Hello,

We build DC power supplies for mobile equipment and need a screw-terminal electrolytic capacitor to smooth the rectified bus. We would take 200,000 a year. Our cost aim is 3 US dollars each, ex works.

The bus runs at up to 65 V DC, with short surges to 80 V. Every unit must give at least 3,000 µF when new and carry 3.5 A of ripple at 120 Hz in air at 70 °C.

It stands terminals up on an earthed chassis, from which its case must be insulated. Our ring clamp is the size for 35 mm cans and closes on anything from 35 to 36.5 mm across. Overall height may be 95 mm and mass 120 g. The equipment vibrates at up to 10 g.

Our lugs have 5.3 mm holes, 12.7 mm apart. The M5 x 0.8 screws reach up to 9.5 mm below the lug seats and are tightened to 2 N·m. The lugs must lie at least 1 mm clear of everything around the terminals. A cable may pull straight up on one terminal with 40 N. Please keep 2.5 mm over the surface between the terminals.

If the capacitor is overloaded or connected backwards, it must release its gas in a controlled way before 10 bar, and the case must stay whole at that pressure. It need not work afterwards; we replace the unit. Fuse, discharge resistor and enclosure are ours.

We expect a maker with the usual capacitor lines and a general works behind them: machining, presswork, casting, welding, plastics and rubber moulding, and outside suppliers for foils, films, forgings and standard hardware.

Regards,
Purchasing, power supplies

**Design reasoning**

**What the bus and the fault ask for**

I rate the part at 75 V, above the 65 V bus, and form the anode oxide at 120 V, well above the 80 V surge. With a ±20% tolerance, 3,000 µF from every unit means at least 3,750 µF nominal. I take 4,200 µF, so the lowest unit gives 3,360 µF.

Two loads size the case. At 10 bar, the 34 mm bore pushes the closure outward with 908 N. At 2 N·m, an M5 screw clamps with about 2 / (0.2 × 0.005) = 2,000 N, and its torque must pass from the terminal to the clamped can.

**How much foil fits the clamp**

The clamp fixes a 35 mm can. Foil formed at 120 V gives about 3.2 µF/cm², so I need about 1,310 cm². Forty-six turns at a mean radius of 9.1 mm make 2.63 m of anode, and 50 mm wide foil gives the area. At 40 mm wide, the lowest unit would fall to about 2,690 µF. Wider foil would fit under 95 mm, but it adds foil cost for capacitance that nobody asked for.

Anode, cathode and two papers add 0.25 mm a turn. The roll is 29.7 mm across, or 29.9 mm with its tape, and 55 mm long with 2.5 mm of bare paper at each end. Its first seven turns are paper alone, so 0.84 mm of paper lies between the 5 mm core hole and the first foil.

**A can with a thick floor and a thin wall**

The electrolyte is a borate in glycol. Copper or steel would corrode in it, so all wetted metal is aluminium. The can is 3003-H14 with a 0.5 mm wall and a 2 mm floor. At 10 bar the wall sees 1 × 17 / 0.5 = 34 MPa and the floor about 0.75 × (17 / 2)² = 54 MPa, or 90 MPa if the thin wall lets its edge turn; the metal yields at about 145 MPa. A cup drawn from 0.5 mm sheet would have a floor of that thickness too, at over 800 MPa by the same formula. A 1.5 mm wall would add about 22 g and break the mass limit.

Backward extrusion from a slug, then ironing, gives both thicknesses in one piece. It also forms a central peg and two ring ribs on the floor. At this volume it avoids the chips and time of turning each can from bar.

**Closing the mouth**

A threaded ring could hold the cover, but even a 1 mm pitch thread is deeper than the 0.5 mm wall. I roll a bead into the can as a ledge, drop in the cover and a rubber ring, and curl the rim over them. The bead leaves 31.4 mm, so the taped roll passes with 0.75 mm a side.

The EPDM ring is 2.5 mm high and is squeezed to 2.0 mm, or 20%. The curl is closed to a set force of about 800 N, which takes up the scatter of bead, cover and ring. At 6 bar the gas pushes with 545 N, so a new ring keeps the cover on its ledge; a relaxed one may let it lift slightly.

The cover is phenolic. A low-cost thermoplastic would creep under this lasting load in the heat and let the seal relax. It is transfer-moulded with 1° of draft.

**Terminals that cannot leak along a thread**

Bolts through the cover would need nuts and gaskets, which add assembly cost and can relax and leak. I mould the posts into the cover and tap them blind. Two grooves in each post hold and seal it; a 40 N pull puts about 4 MPa on the shoulder of one groove alone. A knurl carries the torque.

The posts are 1350 aluminium, cold-headed because 400,000 a year would waste much metal in turning. Each is 8 mm across with a 9.6 mm collar flush with the cover. At 12.7 mm pitch the collars stand 3.1 mm apart. The thread runs 10.7 mm deep, so the screw clamps the lug before it bottoms.

**Joining a wet roll to the posts**

The tabs are 6 × 0.2 mm aluminium strip, cold-welded to the foils before winding. At 3.5 A they carry 2.9 A/mm² over their full section. Welding them to the posts would put heat beside a soaked roll. Instead, a 3 mm stub on each post passes through the tab and a washer and is upset to a 4.5 mm head.

A plain press must reach that joint, so each tab has about 34 mm of free strip and the cover can be tipped aside. The strip then folds into pleats in the 7.7 mm between roll and posts.

Pegs on floor and cover enter the roll's core. Ribs crush its paper margins by 0.5 mm below and 1 mm above, so the roll does not hang on its tabs in vibration. The floor ribs also lead heat into the can.

**Where the gas leaves**

A scored floor would need no extra piece, but it would open against the chassis. I put a hollow silicone plug in the cover. Its membrane is 0.4 mm thick at the centre over a 2.8 mm bore. I estimate that it bursts at 5 to 6 bar, or about 9 bar if its edge acts as rigidly clamped. In normal life, hydrogen diffuses out through the silicone.

**Insulating the outside**

The can floats near the negative terminal's potential. A 0.2 mm PET sleeve shrinks into the bead and over both ends, and traps a 0.3 mm polypropylene disc under the floor. It measures 35.4 mm across, which suits the clamp. The disc is cut on a steel-rule die, whose tool is cheap.

Foils, paper, film, adhesive tape and shrink tube are bought in.

**Order of assembly**

1. Mould the cover round the posts and push in the vent plug.
2. Weld the tabs to the foils, wind and tape the roll, and impregnate it.
3. Tip the cover aside and rivet tabs and washers to the posts.
4. Pleat the tabs, set the cover's peg in the core, and lower everything into the beaded can.
5. Drop in the ring and curl the rim.
6. Add the disc and shrink the sleeve.
7. Age at about 90 V, then test capacitance, resistance and leakage.

**Check against the brief**

- Capacitance: met by calculation, 3,360 µF at the bottom of tolerance against 3,000 µF.
- 65 V bus and 80 V surge: to be tested after ageing. The 1350 posts and tabs are not high-purity metal, so leakage on the positive side needs watching. If it stays high, the positive post, tab and washer must be of purer aluminium.
- Ripple at 70 °C: to be tested. At an estimated 35 mΩ, the loss at the rated 4 A is 4² × 0.035 = 0.56 W, a rise of about 6 K over 100 cm² of surface at 10 W/m²K.
- Clamp: met, 35.4 mm in a range of 35 to 36.5 mm.
- Height: met, 83.0 mm from sleeve to post tops, of 95 mm.
- Mass: met, about 105 g of 120 g.
- Lug holes, thread and screw reach: met, 12.7 mm pitch and 10.7 mm of M5 thread.
- Lug clearance: met, 1.3 mm (1 mm asked) over the vent plug, the nearest piece below the lug plane.
- Surface distance between terminals: met, 3.1 mm (2.5 mm asked).
- 40 N pull: met, about 4 MPa at one groove, where phenolic bears over 100 MPa; the ring should still press the cover down with about ten times the pull once it has relaxed.
- 2 N·m: to be tested. Friction at bead and ring holds about 0.15 × (800 / sin 40° + 800) × 0.016 = 4.9 N·m when new, but perhaps half once the rubber has relaxed. The lug seat also sees 2,000 / 20 = 100 MPa, which is high for soft aluminium: the post's top face must grow, or its metal be harder, before release.
- Vibration at 10 g: to be tested.
- Gas release before 10 bar: to be tested on fitted plugs. If they burst near 9 bar, the membrane must be thinner. The vent does not reset.
- Case whole at 10 bar: to be tested. Wall and floor have margin; bead and curl are the weak places. On the curl, 908 N acting 1.25 mm inside the wall gives about 250 MPa in bending, above yield, if hoop stiffness is left out. I must work it out with the hoop, and thicken the rim if it still opens.
- Insulation from the chassis: to be tested. The sleeve is functional insulation only, and relies on your enclosure.
- Cost: not costed; it must be priced against your 3 US dollars before release. The extruded can, headed posts, moulded-in terminals and die-cut disc serve it.

design.py (build123d, millimetres) builds the pieces and their assembly, and ends with product, the parts list, where each made piece names the folder of its shop programs. Its other words: bodies: what moves as one, the first standing still; joins: how the copies of a body hold; order: each copy with the way it comes from, and how far; set: formed after fitting; part_of: the larger machine; in_place: wound, tied or threaded where it sits; yearly: how many are made in a year; spec: the ratings, loads, sizes and flows of such a product; tools: tool points with their payload; fills: oil, gas, sand, potting or vacuum in a vessel, not drawn.

FILE: design.py
"""Screw-terminal aluminium electrolytic capacitor, 4200 uF, 75 V, 35 x 80."""
from math import radians, tan

from build123d import *


# Heights (_Z) run along the can's axis from the underside of its floor.
CAN_D, CAN_L, CORNER_R, CURL_R = 35, 80, 1.2, 1.5
WALL, FLOOR, RIM_EDGE = 0.5, 2, 0.1  # the curl's inside radius is two walls
BEAD_Z, BEAD_W, BEAD_ANGLE, BEAD_EDGE_R, BEAD_ROOT_R = 73.4, 4.2, 40, 2, 1.5
FLOOR_RIB_RS, FLOOR_RIB_W, FLOOR_RIB_H = (6.5, 11.5), 2.5, 0.8
PEG_D, PEG_L, PEG_TIP_D, PEG_TIP_R = 5.2, 7, 4.9, 2  # snug in the roll's paper core
CAN_R, BORE_R = CAN_D / 2, CAN_D / 2 - WALL

SLEEVE_T, OPENING_D, LIP_ANGLE = 0.2, 22.2, 7  # 35.4 over the sleeve: fits ring clamps for 35 mm cans
DISC_T, BASE_OPENING_D = 0.3, 26
DISC_D = CAN_D - 2 * CORNER_R

# 46 turns hold 1310 cm2 of anode; formed at 120 V it has 3.2 uF/cm2, which gives 4200 uF.
TURNS, FOIL_W, ANODE_T, CATHODE_T, PAPER_T = 46, 50, 0.1, 0.03, 0.06
CORE_D, CORE_TURNS = 5, 7  # the two papers start alone: 14 plies lie between peg and foil
MARGIN, TAPE_W, TAPE_T = 2.5, 38, 0.1
FLOOR_BITE, COVER_BITE = 0.5, 1  # the ribs crush the paper margins so far
FOIL_R = CORE_D / 2 + CORE_TURNS * 2 * PAPER_T
ROLL_R, ROLL_L = FOIL_R + TURNS * (ANODE_T + CATHODE_T + 2 * PAPER_T), FOIL_W + 2 * MARGIN
SEAT_Z = FLOOR + FLOOR_RIB_H
ROLL_Z = SEAT_Z - FLOOR_BITE
ROLL_TOP_Z = ROLL_Z + ROLL_L
VOLTS, RIPPLE_AMPS, SERIES_OHMS = 75, 4, 0.035  # volts DC

# Terminal faces: ISO metric M5 x 0.8, screw reach 9.5, tightened to 2 N m.
POST_PITCH, POST_D, POST_H, POST_EDGE, COLLAR_D = 12.7, 8, 2.5, 0.3, 9.6
THREAD_D, THREAD_PITCH, COUNTERSINK_D = 5, 0.8, 5.4
THREAD_L, DRILL_L, POST_L = 10.7, 13.1, 17.5  # 4 of metal behind the stub bears the riveting
COLLAR_H, KNURL_L, FOOT_D = 1.5, 3.5, 6
GROOVE_D, GROOVE_W, GROOVE_ZS = 7.2, 1, (71, 73)
STUB_D, STUB_EDGE, RIVET_D, RIVET_H = 3, 0.3, 4.5, 0.8
POST_TOP_Z = CAN_L + POST_H
FOOT_Z = POST_TOP_Z - POST_L
DRILL_D = THREAD_D - THREAD_PITCH

TAB_W, TAB_T, TAB_DEPTH, TAB_BEND_R = 6, 0.2, 45, 0.5
TAB_END, TAB_LEG_X, TAB_IN_X, TAB_OUT_X = 2.5, 2, -2, 6.5  # from the post's axis
TAB_LIFT, TAB_PLEAT = 1, 1.4  # above the roll's end, and from layer to layer
WASHER_D, WASHER_T, EYE_D = 6, 0.76, STUB_D + 0.2
WASHER_Z = FOOT_Z - TAB_T - WASHER_T

COVER_T, COVER_PLAY, SEAT_W, DRAFT = 7, 0.2, 1.6, 1
BOSS_D, HUB_D, BOSS_Z = 13.5, 8, FOOT_Z + 0.2
RIB_T, RIB_R, RIB_ANGLES = 2.4, 14, (90, 235, 305)  # clear of tabs and vent
STEP_R, RING_Z = 14, 77.5
RING_W, RING_PLAY, RING_EDGE_R, SQUEEZE = 2, 0.1, 0.25, 0.2  # 60 Shore A
RING_H = (CAN_L - WALL - RING_Z) / (1 - SQUEEZE)
MARK_D, MARK_Y, MARK_DEPTH = 5.8, 8.5, 0.2
PLUS_L, PLUS_W, PLUS_H, PLUS_Y = 3.6, 0.7, 0.3, 7.5
COVER_Z, RIB_Z = CAN_L - COVER_T, ROLL_TOP_Z - COVER_BITE

VENT_Y, VENT_D, VENT_H, VENT_EDGE_R, RECESS_D, DIMPLE_D, DIMPLE_H = -7.8, 5.2, 1.2, 0.7, 6, 2.6, 0.3
RECESS_H, VENT_HOLE_D, VENT_HOLE_L, VENT_LEAD_IN = 0.6, 4, 3, 0.3
STEM_D, STEM_L = VENT_HOLE_D + 0.3, VENT_HOLE_L + 0.2  # tight, and long enough for the barb to spring out
BARB_D, BARB_TIP_D, BARB_LAND, BARB_L = 4.7, 3.7, 0.4, 1.4  # passes the hole with its bore still open
VENT_BORE_D, MEMBRANE_T = 2.8, 0.4  # bursts at 5 to 6 bar in 60 Shore A
VENT_Z = CAN_L - RECESS_H
VENT_ROOF = RECESS_H + VENT_H - DIMPLE_H - MEMBRANE_T

LYING_ANGLE = 57
POLES = [Rot(0, 0, turn) * Pos(POST_PITCH / 2, 0) for turn in (180, 0)]  # plus, minus
UP = (Align.CENTER, Align.CENTER, Align.MIN)


def slope(degrees):
    return tan(radians(degrees))


def bead(out):
    """Corners and radii of the bead, from below, on a surface so far outside the can."""
    r, half = CAN_R + out, BEAD_W / 2 - out * slope(BEAD_ANGLE / 2)
    corners = [(r, BEAD_Z - half), (r - half * slope(BEAD_ANGLE), BEAD_Z), (r, BEAD_Z + half)]
    return corners, [BEAD_EDGE_R + out, BEAD_ROOT_R - out, BEAD_EDGE_R + out]


def ledge_z(inward):
    """Height of the bead's upper flank, so far in from the bore."""
    return BEAD_Z + BEAD_W / 2 + WALL * slope(BEAD_ANGLE / 2) - inward / slope(BEAD_ANGLE)


def roll_seat():
    """On the can's floor: ribs that carry the roll and take its heat, and a peg in its core."""
    with BuildPart() as seat:
        with BuildSketch(Plane.XZ) as half:
            Polygon((0, FLOOR), (PEG_D / 2, FLOOR), (PEG_D / 2, SEAT_Z),
                    (PEG_TIP_D / 2, SEAT_Z + PEG_L), (0, SEAT_Z + PEG_L), align=None)
            fillet(half.vertices().group_by(Axis.Y)[-1].sort_by(Axis.X)[-1], PEG_TIP_R)
            with Locations(*[(r, FLOOR) for r in FLOOR_RIB_RS]):
                Trapezoid(FLOOR_RIB_W, FLOOR_RIB_H, 45, align=(Align.CENTER, Align.MIN))
        revolve(axis=Axis.Z)
    return seat.part


def make_can():
    """Extruded cup: the bead stops the cover, the curl's hollow closes over the seal ring."""
    curl_z = CAN_L - CURL_R
    with BuildPart() as can:
        with BuildSketch(Plane.XZ) as half:
            with BuildLine():
                tips = []
                for out, z in ((0, 0), (-WALL, FLOOR)):
                    corners, radii = bead(out)
                    r, tip_r = CAN_R + out, CAN_R - 2 * CURL_R - out
                    FilletPolyline((0, z), (r, z), *corners, (r, curl_z), radius=[CORNER_R + out, *radii])
                    tips.append(TangentArc((r, curl_z), (tip_r, curl_z), tangent=(0, 1)) @ 1)
                Line(*tips)
                Line((0, 0), (0, FLOOR))
            make_face()
            chamfer([half.vertices().sort_by_distance(tip)[0] for tip in tips], RIM_EDGE)
        revolve(axis=Axis.Z)
        add(roll_seat())
    return can.part


def make_sleeve():
    """Shrunk into the bead, over the base disc and over the rim."""
    with BuildPart() as sleeve:
        with BuildSketch(Plane.XZ):
            with BuildLine():
                skins = []
                for out in (0, SLEEVE_T):
                    corners, radii = bead(out)
                    r, base_z = CAN_R + out, -DISC_T - out
                    rim_z = CAN_L - CURL_R + (CURL_R + out) * slope(45 - LIP_ANGLE / 2)
                    lip = (OPENING_D / 2, rim_z + (r - OPENING_D / 2) * slope(LIP_ANGLE))
                    skins.append([(BASE_OPENING_D / 2, base_z), (r, base_z), *corners, (r, rim_z), lip])
                    FilletPolyline(*skins[-1], radius=[CORNER_R + out, *radii, CURL_R + out])
                for end in (0, -1):
                    Line(skins[0][end], skins[1][end])
            make_face()
        revolve(axis=Axis.Z)
    return sleeve.part


def make_base_disc():
    with BuildPart() as disc:
        Cylinder(DISC_D / 2, DISC_T, align=UP)
    return disc.part


def post_body():
    """A post's outside: the collar and two grooves lock and seal it in the cover."""
    with BuildPart() as body:
        with Locations((0, 0, FOOT_Z)):
            Cylinder(POST_D / 2, POST_L, align=UP)
        chamfer(body.edges().sort_by(Axis.Z)[0], (POST_D - FOOT_D) / 2)
        chamfer(body.edges().sort_by(Axis.Z)[-1], POST_EDGE)
        with Locations((0, 0, CAN_L - COLLAR_H)):
            Cylinder(COLLAR_D / 2, COLLAR_H, align=UP)
        with BuildSketch(*[Plane.XY.offset(z) for z in GROOVE_ZS]):
            Circle(POST_D / 2)
            Circle(GROOVE_D / 2, mode=Mode.SUBTRACT)
        extrude(amount=GROOVE_W, mode=Mode.SUBTRACT)
    return body.part


def make_post(riveted=True):
    """Tapped blind and knurled under the collar; its stub is upset over tab and washer."""
    tail_d = RIVET_D if riveted else STUB_D
    tail_l = RIVET_H * (RIVET_D / tail_d) ** 2
    point = DRILL_D / 2 / slope(118 / 2)
    with BuildPart() as post:
        add(post_body())  # the rolled knurl is drawn plain
        with Locations((0, 0, WASHER_Z)):
            Cylinder(STUB_D / 2, FOOT_Z - WASHER_Z, align=UP)
        with Locations((0, 0, WASHER_Z - tail_l)):
            Cylinder(tail_d / 2, tail_l, align=UP)
        chamfer(post.edges().sort_by(Axis.Z)[0], STUB_EDGE)
        with Locations((0, 0, POST_TOP_Z)):
            Hole(DRILL_D / 2, DRILL_L)
            CounterSinkHole(THREAD_D / 2, COUNTERSINK_D / 2, THREAD_L, 90)
        with Locations((0, 0, POST_TOP_Z - DRILL_L - point)):
            Cone(0, DRILL_D / 2, point, align=UP, mode=Mode.SUBTRACT)
    return post.part


def make_cover():
    """Phenolic deck, moulded round both posts."""
    rim_r, spigot_r = BORE_R - COVER_PLAY, BORE_R - SEAT_W
    rim_z, spigot_z, lean = ledge_z(COVER_PLAY), ledge_z(SEAT_W), slope(DRAFT)
    with BuildPart() as cover:
        with BuildSketch(Plane.XZ):  # a cone for the bead, a step for the ring
            Polygon((0, COVER_Z), (spigot_r - (spigot_z - COVER_Z) * lean, COVER_Z), (spigot_r, spigot_z),
                    (rim_r, rim_z), (rim_r - (RING_Z - rim_z) * lean, RING_Z), (STEP_R, RING_Z),
                    (STEP_R - (CAN_L - RING_Z) * lean, CAN_L), (0, CAN_L), align=None)
        revolve(axis=Axis.Z)
        with BuildSketch(Plane.XY.offset(COVER_Z)):  # bosses round the posts
            Circle(HUB_D / 2)
            with Locations(*POLES):
                Circle(BOSS_D / 2)
        extrude(amount=BOSS_Z - COVER_Z, taper=DRAFT)
        for angle in RIB_ANGLES:  # ribs that clamp and key the roll
            with BuildSketch(Plane.XY.offset(COVER_Z)):
                with PolarLocations(RIB_R / 2, 1, angle):
                    RectangleRounded(RIB_R, RIB_T, RIB_T / 4)
            extrude(amount=RIB_Z - COVER_Z, taper=DRAFT)
        with BuildSketch(Plane.XZ) as peg:
            Polygon((0, RIB_Z - PEG_L), (PEG_TIP_D / 2, RIB_Z - PEG_L), (PEG_D / 2, RIB_Z),
                    (PEG_D / 2 + (BOSS_Z - RIB_Z) * lean, BOSS_Z), (0, BOSS_Z), align=None)
            fillet(peg.vertices().group_by(Axis.Y)[0].sort_by(Axis.X)[-1], PEG_TIP_R)
        revolve(axis=Axis.Z)
        with Locations((0, VENT_Y, VENT_Z)):  # stepped vent hole
            CounterSinkHole(VENT_HOLE_D / 2, VENT_HOLE_D / 2 + VENT_LEAD_IN, VENT_HOLE_L, 60)
        with Locations((0, VENT_Y, VENT_Z), Pos(0, VENT_Y, VENT_Z - VENT_HOLE_L) * Rot(180, 0, 0)):
            Cone(RECESS_D / 2, RECESS_D / 2 + COVER_T * lean, COVER_T, align=UP, mode=Mode.SUBTRACT)
        with Locations((0, MARK_Y, CAN_L)):  # round mould mark
            Hole(MARK_D / 2, MARK_DEPTH)
        with BuildSketch(Plane.XY.offset(CAN_L)):  # raised cross at the positive post
            with Locations((-POST_PITCH / 2, PLUS_Y)):
                Rectangle(PLUS_L, PLUS_W)
                Rectangle(PLUS_W, PLUS_L)
        extrude(amount=PLUS_H)
        with Locations(*POLES):
            add(post_body(), mode=Mode.SUBTRACT)
    return cover.part


def make_seal_ring():
    """As moulded: it drops into the can's mouth. The curl bears on its round top and spreads it to the cover's step."""
    with BuildPart() as ring:
        with BuildSketch(Plane.XZ) as section:
            with Locations((BORE_R - RING_PLAY - RING_W / 2, RING_H - RING_W / 2)):
                Circle(RING_W / 2)
                Rectangle(RING_W, RING_H - RING_W / 2, align=(Align.CENTER, Align.MAX))
            fillet(section.vertices().group_by(Axis.Y)[0], RING_EDGE_R)
        revolve(axis=Axis.Z)
    return ring.part


def make_vent_plug():
    """Hollow, barbed and tight in its hole; the membrane under the dimple bursts in a fault."""
    top, tip = RECESS_H + VENT_H, -STEM_L - BARB_L
    dimple_r = DIMPLE_D**2 / (8 * DIMPLE_H) + DIMPLE_H / 2
    with BuildPart() as plug:
        with BuildSketch(Plane.XZ):
            Polygon((0, VENT_ROOF), (VENT_BORE_D / 2, VENT_ROOF), (VENT_BORE_D / 2, tip), (BARB_TIP_D / 2, tip),
                    (BARB_D / 2, -STEM_L - BARB_LAND), (BARB_D / 2, -STEM_L), (STEM_D / 2, -STEM_L),
                    (STEM_D / 2, 0), (VENT_D / 2, 0), (VENT_D / 2, top), (0, top), align=None)
            with Locations((0, top - DIMPLE_H + dimple_r)):
                Circle(dimple_r, mode=Mode.SUBTRACT)
        revolve(axis=Axis.Z)
        fillet(plug.edges().group_by(Axis.Z)[-1].sort_by(SortBy.LENGTH)[-1], VENT_EDGE_R)
    return plug.part


def make_roll():
    """Paper alone out to FOIL_R, then cathode, paper, anode and paper. Each tab lies on its own foil, under a paper patch."""
    with BuildPart() as roll:  # the four webs as the room that they fill, with the tabs flat in it
        with BuildSketch(Plane.XY.offset(ROLL_Z)):
            Circle(ROLL_R)
            Circle(CORE_D / 2, mode=Mode.SUBTRACT)
        extrude(amount=ROLL_L)
        with BuildSketch(Plane.XY.offset(ROLL_TOP_Z)):
            with PolarLocations(POST_PITCH / 2 + TAB_LEG_X, 2):
                Rectangle(TAB_T, TAB_W)
        extrude(amount=-TAB_DEPTH, mode=Mode.SUBTRACT)
        add([roll_seat(), make_cover()], mode=Mode.SUBTRACT)  # wound plain; pegs and ribs press these dents at closing
    return roll.part


def make_tape():
    with BuildPart() as tape:
        Cylinder(ROLL_R + TAPE_T, TAPE_W)
        Hole(ROLL_R)
    return tape.part


def make_tab():
    """From its eye under the post, through pleats that store 34 of strip, down into the roll."""
    eye_z, roll_z = -TAB_T / 2, ROLL_TOP_Z - FOOT_Z
    low, mid, high = (roll_z + TAB_LIFT + n * TAB_PLEAT for n in range(3))
    with BuildPart() as tab:
        with BuildSketch(Plane.XZ):
            with BuildLine():
                FilletPolyline((-TAB_END, eye_z), (TAB_OUT_X, eye_z), (TAB_OUT_X, high), (TAB_IN_X, high),
                               (TAB_IN_X, mid), (TAB_OUT_X, mid), (TAB_OUT_X, low), (TAB_LEG_X, low),
                               (TAB_LEG_X, roll_z - TAB_DEPTH), radius=TAB_BEND_R + TAB_T / 2)
            trace(line_width=TAB_T)
        extrude(amount=TAB_W / 2, both=True)
        Hole(EYE_D / 2, TAB_T)
    return tab.part


def make_rivet_washer():
    with BuildPart() as washer:
        Cylinder(WASHER_D / 2, WASHER_T, align=UP)
        Hole(EYE_D / 2)
    return washer.part


if __name__ == "__main__":
    lying = Pos(0, CAN_L + SLEEVE_T, CAN_R + SLEEVE_T) * Rot(90, 0, 0) * Rot(0, 0, LYING_ANGLE)
    assembly = Compound(children=[
        lying * make_can(),  # Can-1
        lying * make_sleeve(),  # Sleeve-1
        lying * Pos(0, 0, -DISC_T) * make_base_disc(),  # Base disc-1
        lying * make_cover(),  # Cover-1
        *[lying * pole * make_post() for pole in POLES],  # Post
        lying * Pos(0, 0, RING_Z) * make_seal_ring(),  # Seal ring-1
        lying * Pos(0, VENT_Y, VENT_Z) * make_vent_plug(),  # Vent plug-1
        lying * make_roll(),  # Roll-1
        lying * Pos(0, 0, ROLL_Z + ROLL_L / 2) * make_tape(),  # Tape-1
        *[lying * pole * Pos(0, 0, FOOT_Z) * make_tab() for pole in POLES],  # Tab
        *[lying * pole * Pos(0, 0, WASHER_Z) * make_rivet_washer() for pole in POLES],  # Rivet washer
    ])

MOUTH, BASE = Vector(0, -1, 0), Vector(0, 1, 0)
ASIDE = Vector(0, 0, 1).rotate(Axis.Y, -LYING_ANGLE)  # away from the vent
product = {
    "name": "Screw-terminal electrolytic capacitor 4200 uF 75 V",
    "yearly": 200000,
    "pieces": {
        "Can": {"folder": "can", "material": "aluminium 3003-H14", "finish": "aluminium", "set": True},
        # Its own shrunk ends hold the sleeve and the base disc.
        "Sleeve": {"folder": "sleeve", "material": "PET", "finish": "#4d2b25 plastic", "set": True},
        "Base disc": {"folder": "base_disc", "material": "PP", "finish": "black plastic"},
        "Cover": {"folder": "cover", "material": "bakelite", "finish": "#2c2d2b plastic"},
        "Post": {"folder": "post", "material": "aluminium 1350", "finish": "aluminium", "set": True,
                 "threads": [{"male": False, "d": THREAD_D, "pitch": THREAD_PITCH,
                              "from": [0, 0, POST_TOP_Z], "to": [0, 0, POST_TOP_Z - THREAD_L]}]},
        "Seal ring": {"folder": "seal_ring", "material": "rubber EPDM", "finish": "black rubber"},
        "Vent plug": {"folder": "vent_plug", "material": "silicone", "finish": "#e2d5b8 plastic"},
        # Two etched foils, kept apart by kraft paper and the anode's oxide: no metal joins the tabs
        "Roll": {"folder": "roll", "material": "aluminium winding", "finish": "#b39a6b plastic"},
        # Adhesive polypropylene film
        "Tape": {"folder": "tape", "material": "insulation winding", "finish": "#e8e2cf plastic"},
        # The positive tab's strip comes formed at 120 V, like the anode; ageing forms its rivet
        "Tab": {"folder": "tab", "material": "aluminium 1350", "finish": "aluminium", "set": True},
        "Rivet washer": {"folder": "rivet_washer", "material": "aluminium 1050-H14", "finish": "aluminium"},
    },
    "bodies": {"capacitor": []},
    "joins": [
        *[["Cover-1", f"Post-{n}", "overmould"] for n in (1, 2)],
        *[[f"Tab-{n}", "Roll-1", "weld"] for n in (1, 2)],  # cold-welded to anode (1) and cathode (2) before winding
        *[[f"Post-{n}", f"{held}-{n}", "stake"] for n in (1, 2) for held in ("Rivet washer", "Tab")],
        ["Tape-1", "Roll-1", "glue"],
        ["Vent plug-1", "Cover-1", "snap"],
        ["Can-1", "Cover-1", "crimp"],  # the curl is closed until the ring presses the cover on the bead with 800 N
    ],
    "order": [
        {"group": "deck", "steps": [
            {"put": ["Post-1", "Post-2"]},
            {"put": ["Cover-1"], "from": MOUTH, "travel": 30},  # moulded round the posts
            {"put": ["Vent plug-1"], "from": MOUTH, "travel": 12}]},
        {"group": "element", "steps": [
            {"put": ["Tab-1", "Tab-2"]},
            {"put": ["Roll-1"], "in_place": "wound"},
            {"put": ["Tape-1"], "in_place": "wound"},
            {"put": ["@deck"], "from": MOUTH, "travel": 20},
            # Riveted in a plain press with the deck tipped aside on its long tabs, which are pleated after
            {"put": ["Rivet washer-1", "Rivet washer-2"], "path": [BASE * 2.7, ASIDE * 25]}]},
        {"put": ["Can-1"]},  # beaded before the element goes in, and curled once the ring lies on the cover
        {"put": ["@element"], "from": MOUTH, "travel": 90},
        {"put": ["Seal ring-1"], "from": MOUTH, "travel": 12},
        {"put": ["Base disc-1"], "from": BASE, "travel": 10},
        {"put": ["Sleeve-1"], "from": BASE, "travel": 100},
    ],
    "fills": [{"in": "Can-1", "of": "glycol electrolyte", "litres": 0.012}],  # soaked into the roll, no free liquid
    "part_of": "DC power supply",  # which gives the clamp, screws, fuse, bleeder and enclosure
    "spec": {"volts": VOLTS, "amps": RIPPLE_AMPS, "hz": 120, "ka": 2, "watts_lost": RIPPLE_AMPS**2 * SERIES_OHMS,
             "cooling": "AN", "ip": 0, "grams": 105,
             "mates": [["Post-1", "M5"], ["Post-2", "M5"], ["Sleeve-1", "ring clamp 35"]],
             "swap": {"pull": MOUTH, "grip": "Sleeve-1", "live": False, "tools": True},
             "loads": [{"in": "Can-1", "bar": 10}, {"on": "Post-1", "newtons": 40, "way": MOUTH}]},
}
